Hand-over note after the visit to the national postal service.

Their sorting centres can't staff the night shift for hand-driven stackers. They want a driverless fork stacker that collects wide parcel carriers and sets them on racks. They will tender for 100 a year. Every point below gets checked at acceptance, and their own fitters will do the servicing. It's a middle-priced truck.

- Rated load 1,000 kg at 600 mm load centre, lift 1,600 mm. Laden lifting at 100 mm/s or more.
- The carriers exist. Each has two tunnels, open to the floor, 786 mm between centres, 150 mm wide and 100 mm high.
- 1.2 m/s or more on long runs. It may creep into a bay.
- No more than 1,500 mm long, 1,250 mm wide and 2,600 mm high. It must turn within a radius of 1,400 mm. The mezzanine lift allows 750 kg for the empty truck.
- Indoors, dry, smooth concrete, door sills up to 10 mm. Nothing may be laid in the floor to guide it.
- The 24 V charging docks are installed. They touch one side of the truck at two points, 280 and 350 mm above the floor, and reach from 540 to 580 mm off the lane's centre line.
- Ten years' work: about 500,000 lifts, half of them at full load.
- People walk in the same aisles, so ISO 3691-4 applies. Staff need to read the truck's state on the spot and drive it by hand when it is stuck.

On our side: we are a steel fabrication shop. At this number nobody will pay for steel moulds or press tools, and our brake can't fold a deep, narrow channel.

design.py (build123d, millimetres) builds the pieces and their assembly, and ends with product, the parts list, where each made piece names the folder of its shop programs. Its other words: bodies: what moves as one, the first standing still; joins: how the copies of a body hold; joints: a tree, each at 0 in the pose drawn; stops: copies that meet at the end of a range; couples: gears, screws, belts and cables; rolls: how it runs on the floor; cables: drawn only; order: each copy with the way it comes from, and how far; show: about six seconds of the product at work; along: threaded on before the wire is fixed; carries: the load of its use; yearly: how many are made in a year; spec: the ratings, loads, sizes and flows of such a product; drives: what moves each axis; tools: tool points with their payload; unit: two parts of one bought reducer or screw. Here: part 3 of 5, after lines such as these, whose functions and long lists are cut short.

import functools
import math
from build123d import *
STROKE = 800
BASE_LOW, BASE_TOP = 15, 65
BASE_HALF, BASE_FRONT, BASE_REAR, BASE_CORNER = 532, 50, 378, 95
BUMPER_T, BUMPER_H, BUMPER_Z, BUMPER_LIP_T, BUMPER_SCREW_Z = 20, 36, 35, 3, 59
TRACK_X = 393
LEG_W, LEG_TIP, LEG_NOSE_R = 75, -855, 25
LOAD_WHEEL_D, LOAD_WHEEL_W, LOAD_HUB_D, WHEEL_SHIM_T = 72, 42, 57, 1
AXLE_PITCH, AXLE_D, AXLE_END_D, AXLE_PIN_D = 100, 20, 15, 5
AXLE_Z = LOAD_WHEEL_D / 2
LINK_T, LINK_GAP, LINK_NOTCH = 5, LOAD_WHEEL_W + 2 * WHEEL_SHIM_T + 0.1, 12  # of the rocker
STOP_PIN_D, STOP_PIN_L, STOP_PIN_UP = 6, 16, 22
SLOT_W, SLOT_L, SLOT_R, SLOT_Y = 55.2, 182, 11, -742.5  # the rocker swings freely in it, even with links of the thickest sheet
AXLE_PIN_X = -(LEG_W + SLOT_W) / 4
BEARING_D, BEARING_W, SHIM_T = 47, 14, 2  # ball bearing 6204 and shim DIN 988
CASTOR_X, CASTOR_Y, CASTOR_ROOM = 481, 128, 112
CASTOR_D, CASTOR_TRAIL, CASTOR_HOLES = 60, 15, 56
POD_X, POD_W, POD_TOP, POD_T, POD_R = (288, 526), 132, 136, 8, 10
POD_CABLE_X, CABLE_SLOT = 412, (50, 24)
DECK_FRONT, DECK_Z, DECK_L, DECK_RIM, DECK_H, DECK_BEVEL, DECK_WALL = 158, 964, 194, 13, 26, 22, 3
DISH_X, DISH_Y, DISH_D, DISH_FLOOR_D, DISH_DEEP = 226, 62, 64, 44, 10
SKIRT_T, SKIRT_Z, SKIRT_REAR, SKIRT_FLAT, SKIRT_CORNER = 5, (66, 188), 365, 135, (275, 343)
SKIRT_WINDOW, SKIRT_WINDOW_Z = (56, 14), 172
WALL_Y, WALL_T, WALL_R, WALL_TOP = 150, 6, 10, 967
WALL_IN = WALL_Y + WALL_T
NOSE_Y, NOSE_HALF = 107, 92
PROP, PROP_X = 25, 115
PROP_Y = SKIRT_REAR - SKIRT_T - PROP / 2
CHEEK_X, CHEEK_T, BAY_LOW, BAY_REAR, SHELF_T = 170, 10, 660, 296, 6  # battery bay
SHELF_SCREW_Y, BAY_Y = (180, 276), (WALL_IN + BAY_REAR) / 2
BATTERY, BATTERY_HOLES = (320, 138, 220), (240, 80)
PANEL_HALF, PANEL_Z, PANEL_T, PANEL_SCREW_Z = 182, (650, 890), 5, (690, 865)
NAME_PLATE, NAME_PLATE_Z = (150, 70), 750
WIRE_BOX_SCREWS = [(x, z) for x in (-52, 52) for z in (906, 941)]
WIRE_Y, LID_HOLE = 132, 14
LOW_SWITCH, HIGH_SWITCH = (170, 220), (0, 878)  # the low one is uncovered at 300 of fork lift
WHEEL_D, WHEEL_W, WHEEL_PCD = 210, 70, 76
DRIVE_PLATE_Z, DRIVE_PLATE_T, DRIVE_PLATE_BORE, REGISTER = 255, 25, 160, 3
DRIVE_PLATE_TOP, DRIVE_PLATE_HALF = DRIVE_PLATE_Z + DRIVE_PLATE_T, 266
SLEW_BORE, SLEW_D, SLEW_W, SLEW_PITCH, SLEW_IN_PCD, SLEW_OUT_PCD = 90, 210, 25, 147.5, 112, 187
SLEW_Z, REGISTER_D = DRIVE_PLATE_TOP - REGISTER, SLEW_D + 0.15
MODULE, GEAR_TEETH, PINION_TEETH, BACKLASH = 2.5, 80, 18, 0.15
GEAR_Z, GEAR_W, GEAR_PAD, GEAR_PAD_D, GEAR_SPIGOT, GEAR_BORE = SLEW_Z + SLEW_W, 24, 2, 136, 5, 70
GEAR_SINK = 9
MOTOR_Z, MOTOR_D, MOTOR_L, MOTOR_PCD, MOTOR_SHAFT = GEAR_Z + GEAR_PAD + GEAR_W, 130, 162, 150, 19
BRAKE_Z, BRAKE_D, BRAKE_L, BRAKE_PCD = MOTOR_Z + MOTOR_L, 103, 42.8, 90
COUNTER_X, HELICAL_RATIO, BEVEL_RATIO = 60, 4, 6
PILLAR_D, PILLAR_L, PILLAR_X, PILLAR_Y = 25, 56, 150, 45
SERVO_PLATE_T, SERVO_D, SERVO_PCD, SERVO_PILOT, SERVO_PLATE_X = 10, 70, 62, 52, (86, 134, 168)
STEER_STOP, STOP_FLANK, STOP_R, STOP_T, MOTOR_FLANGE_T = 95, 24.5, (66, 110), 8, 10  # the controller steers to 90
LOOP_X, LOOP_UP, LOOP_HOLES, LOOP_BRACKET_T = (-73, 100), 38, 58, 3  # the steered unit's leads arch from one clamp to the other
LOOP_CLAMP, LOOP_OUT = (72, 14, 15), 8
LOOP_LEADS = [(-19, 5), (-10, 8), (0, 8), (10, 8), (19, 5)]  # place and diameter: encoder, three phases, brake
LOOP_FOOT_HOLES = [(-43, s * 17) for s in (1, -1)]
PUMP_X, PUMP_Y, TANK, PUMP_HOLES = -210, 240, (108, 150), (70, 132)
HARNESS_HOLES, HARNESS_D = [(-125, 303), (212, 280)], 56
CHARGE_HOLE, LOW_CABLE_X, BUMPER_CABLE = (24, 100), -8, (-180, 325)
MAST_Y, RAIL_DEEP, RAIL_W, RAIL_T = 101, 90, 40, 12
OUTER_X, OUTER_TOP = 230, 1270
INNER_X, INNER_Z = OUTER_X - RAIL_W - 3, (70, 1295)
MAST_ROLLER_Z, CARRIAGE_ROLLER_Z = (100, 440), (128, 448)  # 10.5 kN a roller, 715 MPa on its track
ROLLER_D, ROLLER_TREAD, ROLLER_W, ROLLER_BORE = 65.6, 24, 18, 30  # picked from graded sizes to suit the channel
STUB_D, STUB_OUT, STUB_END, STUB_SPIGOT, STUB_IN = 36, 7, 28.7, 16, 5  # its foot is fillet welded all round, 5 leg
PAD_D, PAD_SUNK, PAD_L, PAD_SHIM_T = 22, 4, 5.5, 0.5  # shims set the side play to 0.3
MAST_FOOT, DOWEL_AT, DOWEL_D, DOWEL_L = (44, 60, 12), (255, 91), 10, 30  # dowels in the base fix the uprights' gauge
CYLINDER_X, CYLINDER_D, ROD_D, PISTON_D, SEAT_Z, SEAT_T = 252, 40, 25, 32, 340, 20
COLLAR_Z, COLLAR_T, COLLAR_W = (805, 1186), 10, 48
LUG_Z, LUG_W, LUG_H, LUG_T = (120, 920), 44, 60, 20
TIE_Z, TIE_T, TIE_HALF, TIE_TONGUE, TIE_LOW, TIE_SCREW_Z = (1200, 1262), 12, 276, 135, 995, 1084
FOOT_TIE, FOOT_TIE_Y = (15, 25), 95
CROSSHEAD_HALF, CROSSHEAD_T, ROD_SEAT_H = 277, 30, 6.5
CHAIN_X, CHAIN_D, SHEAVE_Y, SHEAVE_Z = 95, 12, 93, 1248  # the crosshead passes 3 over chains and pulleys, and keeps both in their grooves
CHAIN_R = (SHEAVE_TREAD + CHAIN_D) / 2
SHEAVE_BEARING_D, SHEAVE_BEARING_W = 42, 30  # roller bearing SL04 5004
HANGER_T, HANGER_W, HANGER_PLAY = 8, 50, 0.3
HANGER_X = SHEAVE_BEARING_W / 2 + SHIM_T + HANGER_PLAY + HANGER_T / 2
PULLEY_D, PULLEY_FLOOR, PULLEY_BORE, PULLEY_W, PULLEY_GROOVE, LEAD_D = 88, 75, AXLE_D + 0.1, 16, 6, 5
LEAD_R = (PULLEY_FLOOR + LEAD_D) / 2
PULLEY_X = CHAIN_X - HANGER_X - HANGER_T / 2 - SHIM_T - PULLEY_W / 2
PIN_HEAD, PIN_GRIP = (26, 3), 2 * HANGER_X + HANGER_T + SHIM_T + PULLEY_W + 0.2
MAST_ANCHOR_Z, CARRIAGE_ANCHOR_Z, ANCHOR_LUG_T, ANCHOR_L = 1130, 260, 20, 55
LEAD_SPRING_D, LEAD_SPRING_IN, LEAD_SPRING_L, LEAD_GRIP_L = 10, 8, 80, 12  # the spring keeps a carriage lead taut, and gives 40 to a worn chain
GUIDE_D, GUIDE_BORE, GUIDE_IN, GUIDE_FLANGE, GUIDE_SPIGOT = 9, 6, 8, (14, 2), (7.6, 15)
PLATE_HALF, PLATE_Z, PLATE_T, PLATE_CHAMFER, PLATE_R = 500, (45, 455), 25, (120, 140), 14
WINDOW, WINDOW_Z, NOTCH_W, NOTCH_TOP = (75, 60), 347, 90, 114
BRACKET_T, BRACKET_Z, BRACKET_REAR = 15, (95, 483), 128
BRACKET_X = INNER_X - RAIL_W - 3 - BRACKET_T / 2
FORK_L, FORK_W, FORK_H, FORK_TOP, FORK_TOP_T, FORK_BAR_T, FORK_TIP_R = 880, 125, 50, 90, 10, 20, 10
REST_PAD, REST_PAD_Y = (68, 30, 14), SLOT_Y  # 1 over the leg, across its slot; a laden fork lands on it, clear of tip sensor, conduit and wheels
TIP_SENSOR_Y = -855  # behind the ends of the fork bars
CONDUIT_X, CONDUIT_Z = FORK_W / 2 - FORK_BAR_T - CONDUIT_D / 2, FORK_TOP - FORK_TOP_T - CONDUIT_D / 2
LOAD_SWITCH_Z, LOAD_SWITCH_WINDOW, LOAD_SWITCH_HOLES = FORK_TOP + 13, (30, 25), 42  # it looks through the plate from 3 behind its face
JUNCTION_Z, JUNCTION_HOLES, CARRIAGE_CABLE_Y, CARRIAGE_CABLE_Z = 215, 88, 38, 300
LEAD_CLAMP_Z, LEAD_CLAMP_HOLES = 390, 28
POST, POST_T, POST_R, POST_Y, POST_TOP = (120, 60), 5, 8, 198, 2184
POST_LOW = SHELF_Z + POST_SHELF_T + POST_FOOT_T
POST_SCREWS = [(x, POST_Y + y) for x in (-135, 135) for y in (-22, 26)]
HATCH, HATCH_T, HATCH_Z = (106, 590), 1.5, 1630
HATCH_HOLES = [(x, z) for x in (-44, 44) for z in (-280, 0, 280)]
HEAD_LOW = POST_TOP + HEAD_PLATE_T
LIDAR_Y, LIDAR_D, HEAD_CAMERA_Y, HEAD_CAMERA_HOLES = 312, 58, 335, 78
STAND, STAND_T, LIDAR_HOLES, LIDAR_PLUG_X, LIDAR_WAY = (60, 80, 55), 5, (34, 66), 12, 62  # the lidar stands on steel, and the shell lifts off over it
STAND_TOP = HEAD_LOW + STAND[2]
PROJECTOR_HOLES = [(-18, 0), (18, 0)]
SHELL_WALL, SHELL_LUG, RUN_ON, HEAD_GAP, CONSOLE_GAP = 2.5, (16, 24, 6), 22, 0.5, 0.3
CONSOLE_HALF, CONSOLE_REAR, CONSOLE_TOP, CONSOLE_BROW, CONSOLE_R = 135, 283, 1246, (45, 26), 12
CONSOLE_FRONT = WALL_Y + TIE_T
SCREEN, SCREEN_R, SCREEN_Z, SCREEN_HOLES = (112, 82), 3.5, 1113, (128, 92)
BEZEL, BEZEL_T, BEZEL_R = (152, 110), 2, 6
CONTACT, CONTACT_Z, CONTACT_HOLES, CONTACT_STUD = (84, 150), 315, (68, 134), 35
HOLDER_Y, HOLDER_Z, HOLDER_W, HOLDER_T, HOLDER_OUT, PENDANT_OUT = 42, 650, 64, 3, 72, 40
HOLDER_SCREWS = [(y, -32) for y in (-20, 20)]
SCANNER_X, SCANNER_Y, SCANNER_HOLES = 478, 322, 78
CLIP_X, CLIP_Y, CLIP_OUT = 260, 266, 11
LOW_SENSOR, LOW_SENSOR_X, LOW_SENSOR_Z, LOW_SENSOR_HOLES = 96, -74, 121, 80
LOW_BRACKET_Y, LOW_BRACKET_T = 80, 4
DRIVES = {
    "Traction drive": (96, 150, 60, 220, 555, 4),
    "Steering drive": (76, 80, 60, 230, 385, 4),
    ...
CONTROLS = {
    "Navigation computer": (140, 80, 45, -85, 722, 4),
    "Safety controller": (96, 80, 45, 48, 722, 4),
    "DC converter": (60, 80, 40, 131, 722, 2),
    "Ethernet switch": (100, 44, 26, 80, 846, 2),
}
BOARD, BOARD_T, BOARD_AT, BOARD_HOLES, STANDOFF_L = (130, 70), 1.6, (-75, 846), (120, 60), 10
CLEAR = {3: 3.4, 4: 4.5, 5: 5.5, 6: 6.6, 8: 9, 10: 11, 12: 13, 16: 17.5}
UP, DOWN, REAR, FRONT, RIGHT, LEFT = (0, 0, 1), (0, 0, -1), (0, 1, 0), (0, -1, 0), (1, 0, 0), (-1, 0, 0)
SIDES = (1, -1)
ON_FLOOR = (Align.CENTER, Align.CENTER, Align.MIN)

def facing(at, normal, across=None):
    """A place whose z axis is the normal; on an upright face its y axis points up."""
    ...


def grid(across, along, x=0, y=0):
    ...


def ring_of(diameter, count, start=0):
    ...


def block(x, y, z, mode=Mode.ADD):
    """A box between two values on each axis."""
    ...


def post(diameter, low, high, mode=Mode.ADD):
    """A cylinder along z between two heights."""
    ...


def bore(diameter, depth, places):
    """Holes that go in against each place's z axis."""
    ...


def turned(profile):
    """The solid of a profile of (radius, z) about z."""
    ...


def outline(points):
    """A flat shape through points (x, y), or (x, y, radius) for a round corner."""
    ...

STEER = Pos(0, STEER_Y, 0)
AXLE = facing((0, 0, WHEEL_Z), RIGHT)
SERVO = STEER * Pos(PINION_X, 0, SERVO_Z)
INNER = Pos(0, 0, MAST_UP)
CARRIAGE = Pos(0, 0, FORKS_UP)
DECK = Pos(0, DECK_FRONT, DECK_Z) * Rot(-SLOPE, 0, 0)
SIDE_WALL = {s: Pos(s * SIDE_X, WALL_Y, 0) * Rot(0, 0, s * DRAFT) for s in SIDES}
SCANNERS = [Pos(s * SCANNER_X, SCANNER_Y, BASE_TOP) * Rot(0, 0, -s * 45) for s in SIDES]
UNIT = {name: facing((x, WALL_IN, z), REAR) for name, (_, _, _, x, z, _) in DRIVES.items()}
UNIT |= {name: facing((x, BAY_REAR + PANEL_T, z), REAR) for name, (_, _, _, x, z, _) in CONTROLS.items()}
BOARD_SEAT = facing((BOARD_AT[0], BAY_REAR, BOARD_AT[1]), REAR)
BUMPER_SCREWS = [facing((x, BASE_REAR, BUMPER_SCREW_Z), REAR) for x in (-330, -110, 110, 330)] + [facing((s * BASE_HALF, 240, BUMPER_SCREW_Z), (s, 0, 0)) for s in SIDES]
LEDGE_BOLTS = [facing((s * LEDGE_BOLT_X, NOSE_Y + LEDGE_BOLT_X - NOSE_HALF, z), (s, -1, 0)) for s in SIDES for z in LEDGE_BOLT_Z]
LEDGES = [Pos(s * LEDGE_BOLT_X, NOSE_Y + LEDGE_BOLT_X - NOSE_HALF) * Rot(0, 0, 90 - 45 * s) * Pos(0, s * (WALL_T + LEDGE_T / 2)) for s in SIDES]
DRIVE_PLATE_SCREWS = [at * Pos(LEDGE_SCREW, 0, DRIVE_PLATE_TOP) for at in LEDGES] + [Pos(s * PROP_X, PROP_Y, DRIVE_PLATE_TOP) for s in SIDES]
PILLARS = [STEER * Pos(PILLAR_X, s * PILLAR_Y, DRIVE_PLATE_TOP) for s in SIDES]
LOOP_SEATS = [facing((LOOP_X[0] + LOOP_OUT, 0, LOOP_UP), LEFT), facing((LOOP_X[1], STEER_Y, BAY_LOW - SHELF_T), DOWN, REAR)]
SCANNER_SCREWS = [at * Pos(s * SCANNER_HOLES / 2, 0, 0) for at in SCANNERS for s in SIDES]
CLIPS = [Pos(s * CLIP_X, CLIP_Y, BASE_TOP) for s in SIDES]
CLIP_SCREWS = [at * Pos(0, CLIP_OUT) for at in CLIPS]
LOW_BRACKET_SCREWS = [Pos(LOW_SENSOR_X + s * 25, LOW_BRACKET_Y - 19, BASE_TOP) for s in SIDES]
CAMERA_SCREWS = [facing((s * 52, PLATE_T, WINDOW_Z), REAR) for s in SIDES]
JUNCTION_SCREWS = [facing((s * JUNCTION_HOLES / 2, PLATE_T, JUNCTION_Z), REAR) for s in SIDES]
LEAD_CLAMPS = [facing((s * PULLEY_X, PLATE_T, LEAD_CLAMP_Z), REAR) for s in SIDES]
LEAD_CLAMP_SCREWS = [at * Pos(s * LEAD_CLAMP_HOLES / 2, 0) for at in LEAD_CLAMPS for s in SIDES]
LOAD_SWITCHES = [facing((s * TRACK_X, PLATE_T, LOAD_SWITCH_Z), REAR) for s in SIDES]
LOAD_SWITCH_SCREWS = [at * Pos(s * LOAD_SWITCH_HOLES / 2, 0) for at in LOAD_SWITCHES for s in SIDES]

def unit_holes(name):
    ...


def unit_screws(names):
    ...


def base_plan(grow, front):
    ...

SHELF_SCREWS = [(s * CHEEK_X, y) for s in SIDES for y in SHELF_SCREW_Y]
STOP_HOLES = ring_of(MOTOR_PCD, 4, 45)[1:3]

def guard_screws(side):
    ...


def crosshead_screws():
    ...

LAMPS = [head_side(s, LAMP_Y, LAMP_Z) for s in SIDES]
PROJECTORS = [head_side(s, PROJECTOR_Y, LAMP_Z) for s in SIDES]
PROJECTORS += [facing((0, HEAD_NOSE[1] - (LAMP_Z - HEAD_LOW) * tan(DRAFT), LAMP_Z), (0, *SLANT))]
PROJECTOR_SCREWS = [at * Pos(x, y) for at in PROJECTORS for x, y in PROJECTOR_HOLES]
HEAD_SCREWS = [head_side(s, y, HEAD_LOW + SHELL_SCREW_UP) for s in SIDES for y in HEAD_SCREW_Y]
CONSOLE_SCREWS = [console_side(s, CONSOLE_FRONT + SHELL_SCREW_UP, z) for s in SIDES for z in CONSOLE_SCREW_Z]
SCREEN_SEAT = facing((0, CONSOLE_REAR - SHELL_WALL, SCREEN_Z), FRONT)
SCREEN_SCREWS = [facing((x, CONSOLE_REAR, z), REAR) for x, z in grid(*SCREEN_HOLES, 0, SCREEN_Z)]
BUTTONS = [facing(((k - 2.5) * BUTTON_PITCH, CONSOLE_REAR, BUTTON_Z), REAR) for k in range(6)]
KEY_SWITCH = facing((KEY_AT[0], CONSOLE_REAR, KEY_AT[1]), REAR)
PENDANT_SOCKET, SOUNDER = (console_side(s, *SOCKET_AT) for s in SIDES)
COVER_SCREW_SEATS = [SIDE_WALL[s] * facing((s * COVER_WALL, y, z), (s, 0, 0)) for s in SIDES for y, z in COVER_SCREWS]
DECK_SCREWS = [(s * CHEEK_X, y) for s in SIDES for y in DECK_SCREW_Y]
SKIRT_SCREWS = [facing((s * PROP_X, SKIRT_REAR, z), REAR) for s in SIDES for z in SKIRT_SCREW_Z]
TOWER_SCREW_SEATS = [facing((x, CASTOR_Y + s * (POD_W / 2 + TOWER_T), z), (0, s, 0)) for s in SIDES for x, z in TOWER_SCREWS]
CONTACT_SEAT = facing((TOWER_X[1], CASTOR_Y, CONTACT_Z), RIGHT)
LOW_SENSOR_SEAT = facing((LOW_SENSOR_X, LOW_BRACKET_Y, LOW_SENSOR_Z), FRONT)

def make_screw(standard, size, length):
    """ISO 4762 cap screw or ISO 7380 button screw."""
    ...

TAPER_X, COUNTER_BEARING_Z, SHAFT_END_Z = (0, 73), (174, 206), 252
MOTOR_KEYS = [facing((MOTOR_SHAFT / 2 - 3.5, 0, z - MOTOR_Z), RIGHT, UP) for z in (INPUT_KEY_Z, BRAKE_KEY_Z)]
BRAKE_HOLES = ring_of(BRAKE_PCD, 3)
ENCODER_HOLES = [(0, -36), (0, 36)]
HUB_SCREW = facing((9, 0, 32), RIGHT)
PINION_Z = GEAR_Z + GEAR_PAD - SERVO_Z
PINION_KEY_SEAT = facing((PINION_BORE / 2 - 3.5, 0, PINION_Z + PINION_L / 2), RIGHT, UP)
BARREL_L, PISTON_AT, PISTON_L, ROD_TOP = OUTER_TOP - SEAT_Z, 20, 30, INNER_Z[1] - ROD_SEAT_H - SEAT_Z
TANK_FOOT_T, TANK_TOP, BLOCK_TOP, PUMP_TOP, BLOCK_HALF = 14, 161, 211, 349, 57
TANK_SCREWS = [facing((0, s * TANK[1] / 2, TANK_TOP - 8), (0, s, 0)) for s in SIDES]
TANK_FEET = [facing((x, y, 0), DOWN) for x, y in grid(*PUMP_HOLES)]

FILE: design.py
TIE_RODS, TIE_ROD_SEAT = [(0, s * 42) for s in SIDES], BLOCK_TOP + 108
PORTS = [facing((TANK[0] / 2 + 8, y, TANK_TOP + z), RIGHT) for y, z in ((-45, 14), (-22, 36))]
VALVE_PLUG = facing((0, BLOCK_HALF + 16, TANK_TOP + 43), UP)
PUMP_POSTS = [Pos(x, 32, PUMP_TOP + 10) for x in (-20, 20)]


def make_cylinder_barrel():
    """The G1/4 port, with its hose-burst valve, lies in the threaded spigot."""
    with BuildPart() as barrel:
        post(CYLINDER_D, 0, BARREL_L)
        chamfer(barrel.edges().group_by(Axis.Z)[-1], 2)
        post(20, -SEAT_T - 16, 0)
        post(PISTON_D + 0.05, PISTON_AT, PISTON_AT + PISTON_L + STROKE, Mode.SUBTRACT)
        post(ROD_D + 0.05, PISTON_AT, BARREL_L, Mode.SUBTRACT)
        post(8, -SEAT_T - 16, PISTON_AT, Mode.SUBTRACT)
    return barrel.part


def make_cylinder_rod():
    with BuildPart() as rod:
        post(PISTON_D, PISTON_AT, PISTON_AT + PISTON_L)
        post(ROD_D, PISTON_AT, ROD_TOP)
        bore(10, 20, [(0, 0, ROD_TOP)])
    return rod.part


def make_pump_tank():
    """Holds 1.8 l; the two cylinders take 1.3 l."""
    with BuildPart() as tank:
        with BuildSketch():
            RectangleRounded(*TANK, 10)
        extrude(amount=TANK_TOP)
        with BuildSketch(Plane.XY.offset(TANK_FOOT_T)):
            RectangleRounded(TANK[0] - 4, TANK[1] - 4, 8)
        extrude(amount=TANK_TOP, mode=Mode.SUBTRACT)
        bore(8, 11, TANK_FEET)
        bore(CLEAR[5], 2, TANK_SCREWS)
    return tank.part


def make_pump_block():
    """Valve block with the gear pump under it, two ports, the lowering valve and the filler with its breather."""
    with BuildPart() as valves:
        block((-TANK[0] / 2, TANK[0] / 2), (-BLOCK_HALF, BLOCK_HALF), (TANK_TOP, BLOCK_TOP))
        with BuildSketch(Plane.XY.offset(TANK_TOP)):
            RectangleRounded(*TANK, 10)
        extrude(amount=6)
        with BuildSketch(Plane.XY.offset(TANK_TOP)):
            RectangleRounded(TANK[0] - 4.1, TANK[1] - 4, 8)
        extrude(amount=-16)
        with Locations((36, BLOCK_HALF + 9)):
            post(16, TANK_TOP, TANK_TOP + 26)
        block((-25, 25), (-30, 30), (TANK_TOP - 60, TANK_TOP))
        post(16, 15, TANK_TOP - 60)
        with Locations(*PORTS):
            post(19, -8, 0)
        with Locations(facing((0, BLOCK_HALF, TANK_TOP + 25), REAR)):
            post(36, 0, 32)
        bore(5, 14, TANK_SCREWS)
        bore(6, 16, [(x, y, BLOCK_TOP) for x, y in TIE_RODS])
    return valves.part


def make_pump_motor():
    with BuildPart() as motor:
        post(106, BLOCK_TOP, PUMP_TOP)
        chamfer(motor.edges().group_by(Axis.Z)[-1], 3)
        with Locations(*PUMP_POSTS):
            post(14, -10, 0)
        with Locations(*[(x, y, PUMP_TOP) for x, y in TIE_RODS]):
            CounterBoreHole(CLEAR[6] / 2, 5.5, PUMP_TOP - TIE_ROD_SEAT)
    return motor.part


def make_chain_anchor():
    with BuildPart() as anchor:
        post(12, -ANCHOR_LUG_T - 22, 22)
        block((-14, 14), (-8, 8), (22, ANCHOR_L))
        block((-6.5, 6.5), (-8, 8), (ANCHOR_L - 18, ANCHOR_L), Mode.SUBTRACT)
        with Locations(facing((0, 0, ANCHOR_L - 9), RIGHT)):
            post(5.9, -14, 14)
    return anchor.part


# ---------------------------------------------------------------- bought electrics

TERMINALS = {  # shrouded plug-in terminals on a power unit's back: toward +x, and up
    "Traction drive": {"plus": (30, 55), "minus": (30, 20), "pump minus": (-30, 55), "steering minus": (30, -15), "control": (0, 38), "link": (-30, -15), "U": (30, -50), "V": (0, -50), "W": (-30, -50)},
    "Steering drive": {"plus": (20, 22), "minus": (0, 22), "control": (-20, 22), "motor": (-20, -20)},
    "Pump controller": {"plus": (-22, 45), "minus": (22, 45), "control": (-28, 0), "motor plus": (-4, -45), "motor minus": (36, -45)},
    "Main contactor": {"in": (15, 18), "coil": (-15, 18), "pump": (-19, -16), "steering": (0, -16), "traction": (19, -16)},
    "Main fuse": {"in": (-14, 14), "out": (5, -14), "tap": (16, 14)},
    "Steering fuse": {"in": (-17, 0), "out": (17, 0)},
}
SOCKETS = {  # plugs on a control unit's top edge and bottom edge, the heights of their rows over the flange, and their diameter
    "Navigation computer": (5, 4, (30,), 11), "Safety controller": (8, 8, (34, 14), 11), "DC converter": (3, 3, (22,), 10), "Ethernet switch": (3, 2, (14,), 11),
}
TERMINAL_D, TERMINAL_L, SOCKET_L = 14, 20, 6


def terminal(name, pole):
    across, up = TERMINALS[name][pole]
    return Pos(-across, up, DRIVES[name][2] + TERMINAL_L)


def socket(name, edge, number):
    """The mouth of a unit's plug: edge is 1 for the top and -1 for the bottom; number counts toward +x, row by row."""
    (width, height, *_), rows = CONTROLS[name], SOCKETS[name][2]
    count = SOCKETS[name][edge < 0] // len(rows)
    across = ((count - 1) / 2 - number % count) * min(20, (width - 36) / max(count - 1, 1))
    return facing((across, edge * (height / 2 + SOCKET_L), rows[number // count]), (0, edge, 0), RIGHT)


def make_unit(name):
    """A drive or controller on its flange, with cooling ribs and keyed plugs."""
    width, height, depth, *_ = (DRIVES | CONTROLS)[name]
    with BuildPart() as unit:
        with BuildSketch():
            RectangleRounded(width, height + 24, 4)
        extrude(amount=3)
        Box(width, height, depth, align=ON_FLOOR)
        if width > 60:
            with Locations((0, 0, depth)):
                with GridLocations(10, 0, int(width / 10) - 1, 1):
                    Box(5, height - 12, 6, mode=Mode.SUBTRACT)
        if name in DRIVES:
            with Locations(*[terminal(name, pole) for pole in TERMINALS[name]]):
                post(TERMINAL_D, -TERMINAL_L - 4, 0)
        else:
            with Locations(*[socket(name, edge, k) for edge in SIDES for k in range(SOCKETS[name][edge < 0])]):
                post(SOCKETS[name][3], -SOCKET_L - 1, 0)
        bore(CLEAR[5 if name in DRIVES else 4], 3, [(x, y, 3) for x, y in unit_holes(name)])
    return unit.part


BATTERY_FEET = [facing((x, y, 0), DOWN) for x, y in grid(*BATTERY_HOLES)]
BATTERY_CAN = Pos(-125, 40, BATTERY[2] + 12)
PLUG_SEAT = facing((134, BATTERY[1] / 2, BATTERY[2] + 29), REAR)
PLUG_POLES = {pole: facing((-20, up, out), LEFT) for pole, up, out in (("plus", 8, 9), ("minus", -8, 9), ("charge plus", 8, 24), ("charge minus", -8, 24))}
PLUG_POLES["control minus"] = facing((-10, -16, 28), FRONT)


def make_battery():
    """Eight LiFePO4 cells and their management board in a steel case."""
    with BuildPart() as battery:
        Box(*BATTERY, align=ON_FLOOR)
        fillet(battery.edges().filter_by(Axis.Z), 6)
        with Locations(BATTERY_CAN):
            post(14, -12, 0)
        with Locations(PLUG_SEAT):
            block((-20, 20), (-29, 16), (-36, 0))
            block((-16, 16), (-12, 12), (-20, 0), Mode.SUBTRACT)
        block((-40, 40), (35, 47), (BATTERY[2], BATTERY[2] + 24))
        block((-30, 30), (35, 47), (BATTERY[2], BATTERY[2] + 16), Mode.SUBTRACT)
        bore(6, 13, BATTERY_FEET)
    return battery.part


def make_battery_plug():
    """Pulled by its handle once the cover is off, it leaves the whole truck dead."""
    with BuildPart() as plug:
        Box(40, 32, 33, align=ON_FLOOR)
        block((-16, 16), (-12, 12), (-20, 0))
        block((-20, 20), (16, 32), (14, 24))
        block((-14, 14), (16, 27), (14, 24), Mode.SUBTRACT)
    return plug.part


def make_barrel_unit(front, behind):
    """A part for a 22 mm panel hole: its profile in front of the panel, and its length behind."""
    with BuildPart() as unit:
        add(turned([(0, -behind), (9, -behind), (9, -14), (11, -14), (11, 0), *front]))
    return unit.part


def make_stop_button():
    return make_barrel_unit([(14.5, 0), (14.5, 9), (0, 9)], 45)


def make_stop_button_head():
    with BuildPart() as head:
        add(turned([(0, 9), (9, 9), (9, 14), (16, 14), (16, 20), (13, 25), (7, 27), (0, 27)]))
    return head.part


def make_push_button():
    return make_barrel_unit([(12.5, 0), (12.5, 3), (10, 5), (8.5, 5), (8.5, 4), (8, 4), (8, 7), (0, 7)], 32)


def make_key_switch():
    with BuildPart() as switch:
        add(make_barrel_unit([(13, 0), (13, 3), (10, 6), (0, 6)], 32))
        block((-11, 11), (-1.5, 1.5), (6, 22))
    return switch.part


def make_pendant_socket():
    return make_barrel_unit([(13, 0), (13, 4), (10, 4), (10, 10), (12, 10), (12, 24), (7, 32), (0, 32)], 20)


def make_sounder():
    return make_barrel_unit([(14, 0), (14, 5), (12, 7), (4, 7), (4, 3), (0, 3)], 32)


def make_lamp():
    return make_barrel_unit([(22, 0), (22, 8), (20, 16), (14, 23), (6, 26), (0, 26)], 20)


PROJECTOR_LENS = facing((0, -12, 48), (0, -1, 1), RIGHT)


def make_projector():
    with BuildPart() as projector:
        with BuildSketch(Plane.ZY):
            add(outline([(0, -28), (32, -28), (64, 4), (60, 10), (16, 28), (0, 28)]))
        extrude(amount=24, both=True)
        add(turned([(0, -20), (9, -20), (9, -14), (11, -14), (11, 0), (0, 0)]))
        bore(4, 10, [facing((x, y, 0), DOWN) for x, y in PROJECTOR_HOLES])
    return projector.part


def make_lens(diameter):
    with BuildPart() as lens:
        add(turned([(0, 0), (diameter / 2, 0), (diameter / 2, 1), (diameter / 3, 3), (0, 4)]))
    return lens.part


def make_lidar():
    r = LIDAR_D / 2
    with BuildPart() as lidar:
        with BuildSketch():
            RectangleRounded(*STAND[:2], 7)
        extrude(amount=5)
        add(turned([(0, 5), (r, 5), (r, 31), (r - 2, 31), (r - 1, 49), (r, 49), (r, 53), (r - 2, 55), (0, 55)]))
        with Locations((LIDAR_PLUG_X, 0)):
            post(11, -10, 0)
        bore(CLEAR[4], 5, [(x, y, 5) for x, y in grid(*LIDAR_HOLES)])
    return lidar.part


def make_head_camera():
    with BuildPart() as camera:
        with BuildSketch(Plane.YZ):
            add(outline([(-22, 0), (-22, -30, 6), (4, -30, 4), (22, -10, 4), (22, 0)]))
        extrude(amount=44, both=True)
        bore(14, 2, [facing((x, 13, -20), (0, 20, -18), RIGHT) for x in (-26, 0, 26)])
        post(11, 0, 10)
        bore(5, 12, [(s * HEAD_CAMERA_HOLES / 2, 0, 0) for s in SIDES])
    return camera.part


def make_screen_case():
    """Stands behind the housing's wall, toward +z."""
    with BuildPart() as case:
        Box(SCREEN_HOLES[0] + 12, SCREEN_HOLES[1] + 12, 30, align=ON_FLOOR)
        bore(4, 10, [facing((x, y, 0), DOWN) for x, y in grid(*SCREEN_HOLES)])
    return case.part


def make_screen_glass():
    with BuildPart() as glass:
        with BuildSketch():
            RectangleRounded(SCREEN[0] - 1, SCREEN[1] - 1, SCREEN_R)
        extrude(amount=-SHELL_WALL)
    return glass.part


def make_scanner():
    """Looks toward +y."""
    with BuildPart() as scanner:
        with BuildSketch():
            RectangleRounded(SCANNER_HOLES + 14, 30, 8)
        extrude(amount=5)
        with BuildSketch():
            add(outline([(33, -36, 5), (33, 33, 28), (-33, 33, 28), (-33, -36, 5)]))
        extrude(amount=26)
        add(turned([(0, 26), (25, 26), (31, 56), (33, 56), (33, 65), (30, 68), (0, 68)]))
        block((-22, 22), (-36, -18), (26, 60))
        bore(CLEAR[5], 5, [(s * SCANNER_HOLES / 2, 0, 5) for s in SIDES])
    return scanner.part


def make_bumper():
    """The screws sit in the carrier's lip, above the rubber, which is free to give by its whole depth."""
    with BuildPart() as bumper:
        with BuildSketch(Plane.XY.offset(BUMPER_Z)):
            add(base_plan(BUMPER_T, BASE_FRONT + 4))
        extrude(amount=BUMPER_H / 2, both=True)
        fillet([e for e in bumper.edges() if e.center().Y > BASE_FRONT + 5 and abs(e.center().Z - BUMPER_Z) > 1], 10)
        with BuildSketch(Plane.XY.offset(BUMPER_Z)):
            add(base_plan(BUMPER_LIP_T, BASE_FRONT + 4))
        extrude(amount=BASE_TOP - BUMPER_Z)
        with BuildSketch():
            add(base_plan(0, 0))
        extrude(amount=BASE_TOP, mode=Mode.SUBTRACT)
        with Locations(*BUMPER_SCREWS):
            post(CLEAR[5], 0, BUMPER_LIP_T, Mode.SUBTRACT)
    return bumper.part


def make_low_sensor():
    with BuildPart() as sensor:
        with BuildSketch():
            RectangleRounded(LOW_SENSOR, LOW_SENSOR, 8)
        extrude(amount=27)
        bore(56, 5, [(0, 0, 27)])
        with Locations(*[(x, y, 27) for x, y in grid(LOW_SENSOR_HOLES, LOW_SENSOR_HOLES)]):
            CounterBoreHole(CLEAR[4] / 2, 4, 6)
    return sensor.part


def make_flanged_box(size, holes, flange):
    """A small sensor or junction box with a screw at each side."""
    with BuildPart() as case:
        Box(*size, align=ON_FLOOR)
        fillet(case.edges().filter_by(Axis.Z), 3)
        Box(holes + 14, 18, flange, align=ON_FLOOR)
        bore(CLEAR[5], flange, [(s * holes / 2, 0, flange) for s in SIDES])
    return case.part


def make_pallet_camera():
    with BuildPart() as camera:
        add(make_flanged_box((86, 70, 34), 104, 3))
        block((-34, 34), (-27, 27), (-8, 0))
    return camera.part


def make_camera_glass():
    with BuildPart() as glass:
        with BuildSketch(Plane.XY.offset(-8)):
            SlotOverall(42, 20, rotation=90)
        extrude(amount=-2)
    return glass.part


def make_tip_sensor():
    """A photocell held by two sunk M4 screws; its lead unplugs at its back, and stays in the conduit."""
    with BuildPart() as sensor:
        Box(48, 18, 8, align=ON_FLOOR)
        chamfer(sensor.edges().group_by(Axis.Z)[-1], 1)
        with Locations(*[(s * 18, 0, 8) for s in SIDES]):
            CounterBoreHole(CLEAR[4] / 2, 3.8, 4)
    return sensor.part


def make_load_switch():
    """A photocell screwed on behind the carriage plate; it looks toward -z."""
    with BuildPart() as switch:
        block((-13, 13), (-10, 10), (3 - PLATE_T, 20))
        Box(LOAD_SWITCH_HOLES + 12, 14, 3, align=ON_FLOOR)
        bore(14, 1, [facing((0, 0, 3 - PLATE_T), DOWN)])
        bore(CLEAR[4], 3, [(s * LOAD_SWITCH_HOLES / 2, 0, 3) for s in SIDES])
    return switch.part


def make_limit_switch():
    """M12 inductive switch; it looks toward -z."""
    with BuildPart() as switch:
        post(12, -WALL_T - 1, 0)
        with BuildSketch():
            RegularPolygon(8.5, 6, major_radius=False)
        extrude(amount=5)
        post(11, 5, 18)
    return switch.part


def make_wire_encoder():
    with BuildPart() as encoder:
        block((-62, 62), (NOSE_Y + WALL_T, NOSE_Y + WALL_T + 14), (896, 956))
        block((-44, 44), (NOSE_Y + WALL_T, WALL_Y + 2), (896, 956))
        with Locations((0, WIRE_Y)):
            post(10, 956, WALL_TOP - 2)
        bore(6, 13, [facing((x, NOSE_Y + WALL_T, z), FRONT) for x, z in WIRE_BOX_SCREWS])
    return encoder.part


def make_wire_end():
    with BuildPart() as end:
        post(5, -9, 0)
        with BuildSketch():
            RegularPolygon(4, 6, major_radius=False)
        extrude(amount=12)
    return end.part


def make_dock_receiver():
    """Its flange is bonded over the skirt's slot."""
    with BuildPart() as receiver:
        with BuildSketch():
            SlotOverall(SKIRT_WINDOW[0] + 6, SKIRT_WINDOW[1] + 6)
        extrude(amount=3)
        with BuildSketch():
            SlotOverall(SKIRT_WINDOW[0] - 0.3, SKIRT_WINDOW[1] - 0.3)
        extrude(amount=-SKIRT_T - 2)
    return receiver.part

def make_grommet(hole, wall, inside):
    """The barb lies under z = 0, the flange over the wall."""
    r = hole / 2
    with BuildPart() as grommet:
        add(turned([(inside / 2, -3), (r - 1, -3), (r + 0.7, -0.5), (r + 0.7, 0), (r, 0), (r, wall), (r + 2, wall), (r + 2, wall + 2), (inside / 2, wall + 2)]))
    return grommet.part


def make_oval_grommet(wall):
    """Lines a slot of the charging cables."""
    with BuildPart() as grommet:
        for grow, low, high, mode in ((0, 0, wall, Mode.ADD), (1.4, -2, 0, Mode.ADD), (4, wall, wall + 2, Mode.ADD), (-4, -2, wall + 2, Mode.SUBTRACT)):
            with BuildSketch(Plane.XY.offset(low)):
                SlotOverall(CABLE_SLOT[0] + grow, CABLE_SLOT[1] + grow, rotation=90)
            extrude(amount=high - low, mode=mode)
    return grommet.part


def make_lead_clamp():
    """Grips a carriage cable plumb under its pulley."""
    out = SHEAVE_Y - LEAD_R - PLATE_T
    with BuildPart() as clamp:
        Box(14, 12, out + 7, align=ON_FLOOR)
        fillet(clamp.edges().filter_by(Axis.Y).group_by(Axis.Z)[-1], 5)
        Box(LEAD_CLAMP_HOLES + 12, 12, 3, align=ON_FLOOR)
        bore(LEAD_D - 0.2, 12, [facing((0, 6, out), REAR)])
        bore(CLEAR[5], 3, [(s * LEAD_CLAMP_HOLES / 2, 0, 3) for s in SIDES])
    return clamp.part


def make_loop_clamp():
    """Grips the five leads of the steered unit side by side; its two halves are drawn as one."""
    with BuildPart() as clamp:
        Box(*LOOP_CLAMP, align=ON_FLOOR)
        for x, d in LOOP_LEADS:
            bore(d - 0.2, LOOP_CLAMP[1], [facing((x, LOOP_CLAMP[1] / 2, LOOP_OUT), REAR)])
        bore(CLEAR[4], LOOP_CLAMP[2], [(s * LOOP_HOLES / 2, 0, LOOP_CLAMP[2]) for s in SIDES])
    return clamp.part


HEAD_LEADS = [(-10, 4), (0, 5), (10, 5)]  # place and diameter: lamps, camera, lidar


def make_harness_clamp():
    """Takes the weight of the cables that hang in the post."""
    out = POST_Y - CONSOLE_FRONT
    with BuildPart() as clamp:
        Box(36, 18, out + 7, align=ON_FLOOR)
        for x, d in HEAD_LEADS:
            bore(d - 0.2, 18, [facing((-x, 9, out), REAR)])
        bore(8, 15, [facing((0, 0, 0), DOWN)])
    return clamp.part


def make_cable_clip():
    """Grips a cable that runs along x, 8 above the floor plate."""
    with BuildPart() as clip:
        block((-6, 6), (-5, 5), (0, 13))
        fillet(clip.edges().filter_by(Axis.X).group_by(Axis.Z)[-1], 4)
        block((-6, 6), (0, CLIP_OUT + 6), (0, 3))
        bore(5, 12, [facing((6, 0, 8), RIGHT)])
        bore(CLEAR[5], 3, [(0, CLIP_OUT, 3)])
    return clip.part


def make_contact_block():
    with BuildPart() as contacts:
        with BuildSketch():
            RectangleRounded(*CONTACT, 6)
        extrude(amount=7)
        with Locations(*[(0, s * CONTACT_STUD) for s in SIDES]):
            post(21, -8, 0)
            post(8, -8, 7, Mode.SUBTRACT)
        bore(CLEAR[4], 7, [(x, y, 7) for x, y in grid(*CONTACT_HOLES)])
    return contacts.part


def make_contact_strip():
    with BuildPart() as strip:
        block((-26, 26), (-12, 12), (7, 10))
        post(8, -22, 7)
    return strip.part


def make_pendant():
    """Hangs by its head at z = 0."""
    with BuildPart() as pendant:
        with BuildSketch():
            RectangleRounded(62, 56, 10)
        extrude(amount=48)
        fillet(pendant.edges().group_by(Axis.Z)[-1], 8)
        with BuildSketch():
            RectangleRounded(37, 41, 9)
        extrude(amount=-95)
        with Locations(*[facing((18.5, 0, z), RIGHT) for z in (-25, -48, -71)]):
            post(14, -3, 0.01, Mode.SUBTRACT)
            post(12, -3, -0.5)
    return pendant.part


# ---------------------------------------------------------------- where each copy stands


def pair(x, y, z=0, turn=None, on=Location()):
    """Right and left copy; the left one may be turned over about "y" or "z"."""
    return [on * Pos(s * x, y, z) * Rot(0, (90 - 90 * s) * (turn == "y"), (90 - 90 * s) * (turn == "z")) for s in SIDES]


def raised(places, *heights):
    return [at * Pos(0, 0, z) for at in places for z in heights]


def spread(at, points, z=0):
    return [at * Pos(x, y, z) for x, y in points]


HERE = [Location()]
ROCKERS = [facing((s * TRACK_X, SLOT_Y, AXLE_Z), RIGHT) for s in SIDES]
LOAD_WHEELS = [at * Pos(s * AXLE_PITCH / 2, 0) for at in ROCKERS for s in SIDES]
CASTORS = pair(CASTOR_X, CASTOR_Y)
STUBS = [INNER * facing((s * INNER_X, MAST_Y, z), (s, 0, 0)) for s in SIDES for z in MAST_ROLLER_Z]
STUBS += [CARRIAGE * facing((s * (BRACKET_X + BRACKET_T / 2), MAST_Y, z), (s, 0, 0)) for s in SIDES for z in CARRIAGE_ROLLER_Z]
SHEAVES = [INNER * facing((s * CHAIN_X, SHEAVE_Y, SHEAVE_Z), (-s, 0, 0)) for s in SIDES]
PINS = raised(SHEAVES, -HANGER_X - HANGER_T / 2)
ANCHORS = pair(CHAIN_X, SHEAVE_Y + CHAIN_R, MAST_ANCHOR_Z) + pair(CHAIN_X, SHEAVE_Y - CHAIN_R, CARRIAGE_ANCHOR_Z, on=CARRIAGE)
LEAD_GUIDES = pair(PULLEY_X, SHEAVE_Y + LEAD_R, MAST_ANCHOR_Z - ANCHOR_LUG_T)
MOTOR, BRAKE, ENCODER = (STEER * Pos(0, 0, z) for z in (MOTOR_Z, BRAKE_Z, BRAKE_Z + BRAKE_L))
SERVO_SHAFT = SERVO * Rot(0, 0, 180 / PINION_TEETH)
LOOP_CLAMPS = [ENCODER * LOOP_SEATS[0], LOOP_SEATS[1]]
PUMP = Pos(PUMP_X, PUMP_Y, DRIVE_PLATE_TOP)
BATTERY_SEAT = Pos(0, BAY_Y, BAY_LOW)
STOPS = pair(DISH_X, DISH_Y, DECK_H - DISH_DEEP, on=DECK)
BARRELS = [*BUTTONS, KEY_SWITCH, PENDANT_SOCKET, SOUNDER, *LAMPS]
HOLDER = SIDE_WALL[1] * Pos(0, HOLDER_Y, HOLDER_Z)
HATCH_SEAT = facing((0, POST_Y - POST[1] / 2, HATCH_Z), FRONT)
TIP_SENSORS = [CARRIAGE * facing((s * TRACK_X, TIP_SENSOR_Y, FORK_TOP - FORK_TOP_T), DOWN) for s in SIDES]
CAMERA, JUNCTION = (CARRIAGE * facing((0, PLATE_T, z), REAR) for z in (WINDOW_Z, JUNCTION_Z))
LIDAR = Pos(0, LIDAR_Y, STAND_TOP)
BEARINGS = raised(LOAD_WHEELS, -LOAD_WHEEL_W / 2, LOAD_WHEEL_W / 2 - BEARING_W)

PLACES = {
    "Right side wall": [SIDE_WALL[1]],
    "Left side wall": [SIDE_WALL[-1]],
    "Prop": pair(PROP_X, PROP_Y),
    "Drive ledge": LEDGES,
    "Bay cheek": pair(CHEEK_X, 0),
    "Right castor housing": [Pos(0, CASTOR_Y, 0)],
    "Left castor housing": [Pos(0, CASTOR_Y, 0) * Rot(0, 0, 180)],
    "Housing end": pair(POD_X[1] + POD_T / 2, CASTOR_Y),
    **dict.fromkeys(["Load axle", "Load wheel hub", "Load wheel tyre", "Bearing spacer"], LOAD_WHEELS),
    **dict.fromkeys(["Bearing inner ring", "Bearing outer ring"], BEARINGS),
    "Wheel shim": raised(LOAD_WHEELS, -LOAD_WHEEL_W / 2 - WHEEL_SHIM_T, LOAD_WHEEL_W / 2),
    "Rocker link": raised(ROCKERS, -(LINK_GAP + LINK_T) / 2, (LINK_GAP + LINK_T) / 2),
    "Rocker pin": [at * Rot(0, 90 - 90 * s, 0) for at, s in zip(ROCKERS, SIDES)],
    "Stop pin": [at * Pos(0, STOP_PIN_UP, s * (LEG_W / 2 - STOP_PIN_L)) * Rot(0, 90 - 90 * s, 0) for at, s in zip(ROCKERS, SIDES)],
    "Axle pin": [Pos(s * (TRACK_X + AXLE_PIN_X), SLOT_Y, BASE_TOP - 4) for s in SIDES],
    "Castor plate": raised(CASTORS, POD_TOP - POD_T),
    "Castor fork": CASTORS,
    "Castor wheel": [at * facing((0, CASTOR_TRAIL, CASTOR_D / 2), RIGHT) for at in CASTORS],
    **dict.fromkeys(["Slewing outer ring", "Slewing inner ring"], raised([STEER], SLEW_Z)),
    **dict.fromkeys(["Gearbox housing", "Gearbox input", "Gearbox input bearing"], [STEER]),
    "Gearbox countershaft": [STEER * Pos(COUNTER_X, 0, 0)],
    "Gearbox counter bearing": raised([STEER * Pos(COUNTER_X, 0, 0)], *COUNTER_BEARING_Z),
    "Gearbox taper bearing": raised([STEER * AXLE], *TAPER_X),
    **dict.fromkeys(["Gearbox output", "Gearbox seal", "Drive wheel hub", "Drive wheel tyre"], [STEER * AXLE]),
    "Steering gear": raised([STEER], GEAR_Z),
    **dict.fromkeys(["Traction motor case", "Traction motor stator", "Traction motor rotor"], [MOTOR]),
    "Traction motor bearing": raised([MOTOR], 3, MOTOR_L - 18),
    "Motor key": [MOTOR * at for at in MOTOR_KEYS],
    **dict.fromkeys(["Brake body", "Brake disc"], [BRAKE]),
    **dict.fromkeys(["Wheel encoder body", "Wheel encoder hub"], [ENCODER]),
    "Hub set screw": [ENCODER * HUB_SCREW],
    "Steering stop": raised([MOTOR], MOTOR_FLANGE_T),
    "Loop bracket": [ENCODER],
    "Loop clamp": LOOP_CLAMPS,
    "Pillar": PILLARS,
    **dict.fromkeys(["Servo plate", "Steering servo case"], [SERVO]),
    "Steering servo shaft": [SERVO_SHAFT],
    "Steering pinion": raised([SERVO_SHAFT], PINION_Z),
    "Pinion key": [SERVO_SHAFT * PINION_KEY_SEAT],
    "Pinion washer": raised([SERVO_SHAFT], PINION_Z - 2),
    "Outer upright": [at * Rot(0, 0, 90) for at in pair(OUTER_X, MAST_Y, turn="z")],
    "Mast foot": pair(OUTER_X + MAST_FOOT[0] / 2, DOWEL_AT[1], BASE_TOP + MAST_FOOT[2] / 2, "y"),
    "Mast dowel": pair(*DOWEL_AT, BASE_TOP + MAST_FOOT[2] - DOWEL_L),
    "Mast lug": [at for z in LUG_Z for at in pair(OUTER_X + LUG_W / 2, WALL_Y - LUG_T / 2, z, "y")],
    "Tie pad": pair(OUTER_X + LUG_W / 2, WALL_Y - LUG_T / 2, sum(TIE_Z) / 2),
    "Cylinder seat": pair(OUTER_X, MAST_Y, SEAT_Z - SEAT_T / 2, "y"),
    "Cylinder collar": [at for z in COLLAR_Z for at in pair(OUTER_X, MAST_Y, z, "y")],
    "Mast anchor lug": pair(CHAIN_X, SHEAVE_Y + CHAIN_R, MAST_ANCHOR_Z - ANCHOR_LUG_T / 2, "y"),
    "Lead guide": LEAD_GUIDES,
    "Lead spring": raised(LEAD_GUIDES, -GUIDE_FLANGE[1] - LEAD_SPRING_L),
    "Lead grip": raised(LEAD_GUIDES, -GUIDE_FLANGE[1] - LEAD_SPRING_L - LEAD_GRIP_L),
    "Harness clamp": [facing((0, CONSOLE_FRONT, TIE_SCREW_Z), REAR)],
    "Cylinder barrel": pair(CYLINDER_X, MAST_Y, SEAT_Z),
    "Cylinder rod": pair(CYLINDER_X, MAST_Y, SEAT_Z, on=INNER),
    **dict.fromkeys(["Rod seat", "Rod washer"], pair(CYLINDER_X, MAST_Y, SEAT_Z + ROD_TOP, on=INNER)),
    "Cylinder nut": pair(CYLINDER_X, MAST_Y, SEAT_Z - SEAT_T - 10),
    "Inner upright": [at * Rot(0, 0, 90) for at in pair(INNER_X, MAST_Y, turn="z", on=INNER)],
    "Foot tie": [INNER * Pos(0, FOOT_TIE_Y, INNER_Z[0])],
    "Crosshead lug": pair(INNER_X, MAST_Y, INNER_Z[1], "z", INNER),
    "Crosshead": [INNER * Pos(0, MAST_Y, INNER_Z[1])],
    "Sheave hanger": [at for side in SIDES for at in pair(CHAIN_X + side * HANGER_X, SHEAVE_Y, SHEAVE_Z, on=INNER)],
    **dict.fromkeys(["Sheave", "Sheave bearing inner ring", "Sheave bearing outer ring"], SHEAVES),
    "Shim": raised(SHEAVES, -SHEAVE_BEARING_W / 2 - SHIM_T, SHEAVE_BEARING_W / 2, HANGER_X + HANGER_T / 2),
    "Sheave pin": PINS,
    "Cable pulley": raised(SHEAVES, CHAIN_X - PULLEY_X),
    "Pin circlip": raised(PINS, PIN_GRIP + 0.05),
    "Roller stub": STUBS,
    **dict.fromkeys(["Roller inner ring", "Roller outer ring"], raised(STUBS, STUB_OUT)),
    "Roller circlip": raised(STUBS, STUB_OUT + ROLLER_W + 0.05),
    "Pad shim": raised(STUBS, STUB_END - PAD_SUNK),
    "Thrust pad": raised(STUBS, STUB_END - PAD_SUNK + PAD_SHIM_T),
    "Chain anchor": ANCHORS,
    "Anchor nut": raised(ANCHORS, 0, -ANCHOR_LUG_T - 10.8),
    **dict.fromkeys(["Carriage plate", "Carriage rim"], [CARRIAGE]),
    "Roller bracket": pair(BRACKET_X, 0, on=CARRIAGE),
    "Carriage anchor lug": pair(CHAIN_X, SHEAVE_Y - CHAIN_R, CARRIAGE_ANCHOR_Z - ANCHOR_LUG_T / 2, "y", CARRIAGE),
    "Fork top": pair(TRACK_X, 0, on=CARRIAGE),
    "Fork bar": [at for side in SIDES for at in pair(TRACK_X + side * (FORK_W - FORK_BAR_T) / 2, 0, on=CARRIAGE)],
    "Rest pad": pair(TRACK_X, REST_PAD_Y, FORK_TOP - FORK_TOP_T - REST_PAD[2], on=CARRIAGE),
    "Fork conduit": pair(TRACK_X + CONDUIT_X, 0, CONDUIT_Z, on=CARRIAGE),
    "Lead clamp": [CARRIAGE * at for at in LEAD_CLAMPS],
    "Fork tip sensor": TIP_SENSORS,
    "Load switch": [CARRIAGE * at for at in LOAD_SWITCHES],
    **dict.fromkeys(["Pallet camera", "Pallet camera glass"], [CAMERA]),
    "Junction box": [JUNCTION],
    "Post": [Pos(0, POST_Y, 0)],
    "Strut": pair(0, POST_Y, turn="z"),
    "Post hatch": [HATCH_SEAT],
    **dict.fromkeys(["Lidar stand", "Lidar"], [LIDAR]),
    "Obstacle camera": [Pos(0, HEAD_CAMERA_Y, POST_TOP)],
    "Signal lamp": LAMPS,
    "Line projector": PROJECTORS,
    "Line projector lens": [at * PROJECTOR_LENS for at in PROJECTORS],
    "Shell lug": raised(HEAD_SCREWS + CONSOLE_SCREWS, -SHELL_WALL),
    **dict.fromkeys(["Screen case", "Screen glass"], [SCREEN_SEAT]),
    "Screen bezel": [facing((0, CONSOLE_REAR, SCREEN_Z), REAR)],
    "Push button": BUTTONS,
    "Key switch": [KEY_SWITCH],
    "Pendant socket": [PENDANT_SOCKET],
    "Sounder": [SOUNDER],
    **dict.fromkeys(["Emergency stop body", "Emergency stop head"], STOPS),
    "Panel nut": raised(STOPS, -DECK_WALL - 4) + raised(BARRELS, -SHELL_WALL - 4),
    "Deck": [DECK],
    "Dock receiver": [facing((0, SKIRT_REAR, SKIRT_WINDOW_Z), REAR)],
    "Name plate": [facing((0, NOSE_Y, NAME_PLATE_Z), FRONT)],
    "Charging block": [CONTACT_SEAT],
    "Charging contact": spread(CONTACT_SEAT, [(0, s * CONTACT_STUD) for s in SIDES]),
    "Contact nut": spread(CONTACT_SEAT, [(0, s * CONTACT_STUD) for s in SIDES], -8 - 6.8),
    "Pendant holder": [HOLDER],
    "Pendant": [HOLDER * Pos(PENDANT_OUT, 0, 0)],
    "Scanner": SCANNERS,
    "Cable clip": CLIPS,
    "Grommet": pair(PULLEY_X, SHEAVE_Y + LEAD_R, WALL_TOP),
    "Harness grommet": spread(Location(), HARNESS_HOLES, DRIVE_PLATE_Z),
    "Wall grommet": [SIDE_WALL[1] * facing((0, *CHARGE_HOLE), LEFT)],
    "Housing grommet": [Pos(POD_CABLE_X, CASTOR_Y, POD_TOP - POD_T)],
    "Low sensor": [LOW_SENSOR_SEAT],
    "Low sensor lens": raised([LOW_SENSOR_SEAT], 22),
    "Limit switch": [facing((LOW_SWITCH[0], WALL_IN, LOW_SWITCH[1]), REAR), facing((HIGH_SWITCH[0], NOSE_Y + WALL_T, HIGH_SWITCH[1]), REAR)],
    "Wire end": [INNER * facing((0, WIRE_Y, INNER_Z[1]), DOWN)],
    **dict.fromkeys(["Power pack tank", "Power pack valves", "Power pack motor"], [PUMP]),
    "Battery": [BATTERY_SEAT],
    "Battery plug": [BATTERY_SEAT * PLUG_SEAT],
    **{name: [at] for name, at in UNIT.items()},
    "Standoff": spread(BOARD_SEAT, grid(*BOARD_HOLES)),
    "IO board": raised([BOARD_SEAT], STANDOFF_L),
}

CAP, BUTTON = "ISO4762", "ISO7380"
SCREWS = {  # standard, size, length, and the faces that the heads bear on; all in metal go in with medium threadlocker
    "Castor screw": (BUTTON, 8, 16, [seat for at in CASTORS for seat in spread(at, grid(CASTOR_HOLES, CASTOR_HOLES), POD_TOP)]),
    "Ledge bolt": (BUTTON, 10, 25, LEDGE_BOLTS),
    "Drive plate screw": (CAP, 10, 40, DRIVE_PLATE_SCREWS),
    "Slewing screw": (CAP, 8, 30, spread(STEER, ring_of(SLEW_OUT_PCD, 12, 15), GEAR_Z - 8.6)),
    "Gear screw": (CAP, 8, 55, spread(STEER, ring_of(SLEW_IN_PCD, 12), MOTOR_Z - GEAR_SINK)),
    "Wheel screw": (CAP, 10, 20, [STEER * AXLE * facing((x, y, -30), DOWN) for x, y in ring_of(WHEEL_PCD, 5)]),
    "Motor screw": (CAP, 8, 25, spread(MOTOR, ring_of(MOTOR_PCD, 4, 45)[::3], MOTOR_FLANGE_T)),
    "Stop screw": (CAP, 8, 35, spread(MOTOR, STOP_HOLES, MOTOR_FLANGE_T + STOP_T)),
    "Brake screw": (CAP, 5, 55, spread(BRAKE, BRAKE_HOLES, BRAKE_L)),
    "Encoder screw": (CAP, 3, 8, spread(ENCODER, ENCODER_HOLES, 2)),
    "Loop bracket screw": (BUTTON, 4, 10, spread(ENCODER, LOOP_FOOT_HOLES, LOOP_BRACKET_T)),
    "Loop clamp screw": (CAP, 4, 20, [at * Pos(s * LOOP_HOLES / 2, 0, LOOP_CLAMP[2]) for at in LOOP_CLAMPS for s in SIDES]),
    "Servo screw": (CAP, 5, 20, [SERVO * facing((x, y, -SERVO_PLATE_T), DOWN) for x, y in ring_of(SERVO_PCD, 4, 45)]),
    "Pinion screw": (CAP, 5, 12, [SERVO * facing((0, 0, PINION_Z - 2), DOWN)]),
    "Pillar screw": (CAP, 10, 90, raised(PILLARS, PILLAR_L + SERVO_PLATE_T)),
    "Mast bolt": (CAP, 16, 25, [facing((s * CYLINDER_X, WALL_IN, z), REAR) for s in SIDES for z in LUG_Z]),
    "Crosshead screw": (BUTTON, 10, 50, spread(PLACES["Crosshead"][0], crosshead_screws(), CROSSHEAD_T)),
    "Tie screw": (BUTTON, 8, 25, [facing((0, WALL_Y, TIE_SCREW_Z), FRONT)]),
    "Guard screw": (BUTTON, 5, 12, guard_screws(1) + guard_screws(-1)),
    "Pump screw": (CAP, 8, 35, raised([PUMP * at for at in TANK_FEET], DRIVE_PLATE_T)),
    "Shelf screw": (BUTTON, 6, 16, [facing((x, y, BAY_LOW - SHELF_T), DOWN) for x, y in SHELF_SCREWS]),
    "Battery screw": (BUTTON, 6, 16, raised([BATTERY_SEAT * at for at in BATTERY_FEET], SHELF_T)),
    "Tank screw": (BUTTON, 5, 12, [PUMP * at for at in TANK_SCREWS]),
    "Pump motor screw": (CAP, 6, 120, spread(PUMP, TIE_RODS, TIE_ROD_SEAT)),
    "Drive screw": (BUTTON, 5, 8, raised(unit_screws(DRIVES), 3)),
    "Unit screw": (BUTTON, 4, 8, raised(unit_screws(CONTROLS), 3)),
    "Board screw": (CAP, 3, 6, raised(PLACES["Standoff"], STANDOFF_L + BOARD_T)),
    "Plate screw": (BUTTON, 6, 16, [facing((s * CHEEK_X, BAY_REAR + PANEL_T, z), REAR) for s in SIDES for z in PANEL_SCREW_Z]),
    "Nose screw": (BUTTON, 6, 16, [facing((x, NOSE_Y, z), FRONT) for x, z in WIRE_BOX_SCREWS]),
    "Post screw": (CAP, 8, 20, [Pos(x, y, POST_LOW) for x, y in POST_SCREWS]),
    "Hatch screw": (BUTTON, 5, 8, spread(HATCH_SEAT, HATCH_HOLES, HATCH_T)),
    "Head screw": (BUTTON, 5, 8, HEAD_SCREWS),
    "Lidar screw": (BUTTON, 4, 10, spread(LIDAR, grid(*LIDAR_HOLES), 5)),
    "Projector screw": (BUTTON, 4, 10, [at * facing((0, 0, -SHELL_WALL), DOWN) for at in PROJECTOR_SCREWS]),
    "Camera screw": (BUTTON, 5, 16, pair(HEAD_CAMERA_HOLES / 2, HEAD_CAMERA_Y, HEAD_LOW)),
    "Screen screw": (BUTTON, 4, 12, raised(SCREEN_SCREWS, BEZEL_T)),
    "Housing screw": (BUTTON, 5, 8, CONSOLE_SCREWS),
    "Deck screw": (BUTTON, 5, 12, spread(DECK, DECK_SCREWS, DECK_H)),
    "Cover screw": (BUTTON, 5, 10, COVER_SCREW_SEATS),
    "Skirt screw": (BUTTON, 8, 16, SKIRT_SCREWS),
    "Tower screw": (BUTTON, 5, 12, TOWER_SCREW_SEATS),
    "Contact screw": (BUTTON, 4, 12, spread(CONTACT_SEAT, grid(*CONTACT_HOLES), 7)),
    "Holder screw": (BUTTON, 5, 12, [HOLDER * facing((HOLDER_T, y, z), RIGHT) for y, z in HOLDER_SCREWS]),
    "Scanner screw": (CAP, 5, 16, raised(SCANNER_SCREWS, 5)),
    "Clip screw": (BUTTON, 5, 12, raised(CLIP_SCREWS, 3)),
    "Bumper screw": (BUTTON, 5, 12, raised(BUMPER_SCREWS, BUMPER_LIP_T)),
    "Bracket screw": (BUTTON, 5, 12, raised(LOW_BRACKET_SCREWS, LOW_BRACKET_T)),
    "Low sensor screw": (CAP, 4, 25, spread(LOW_SENSOR_SEAT, grid(LOW_SENSOR_HOLES, LOW_SENSOR_HOLES), 21)),
    "Carriage screw": (BUTTON, 5, 12, raised([CARRIAGE * at for at in CAMERA_SCREWS + JUNCTION_SCREWS + LEAD_CLAMP_SCREWS], 3)),
    "Load switch screw": (CAP, 4, 12, raised([CARRIAGE * at for at in LOAD_SWITCH_SCREWS], 3)),
    "Tip sensor screw": (CAP, 4, 12, [seat for at in TIP_SENSORS for seat in spread(at, [(-18, 0), (18, 0)], 4)]),
}
PLACES |= {name: seats for name, (*_, seats) in SCREWS.items()}


def copies(name, piece):
    return [at * piece for at in PLACES.get(name, HERE)]


def screws(name):
    return copies(name, make_screw(*SCREWS[name][:3]))
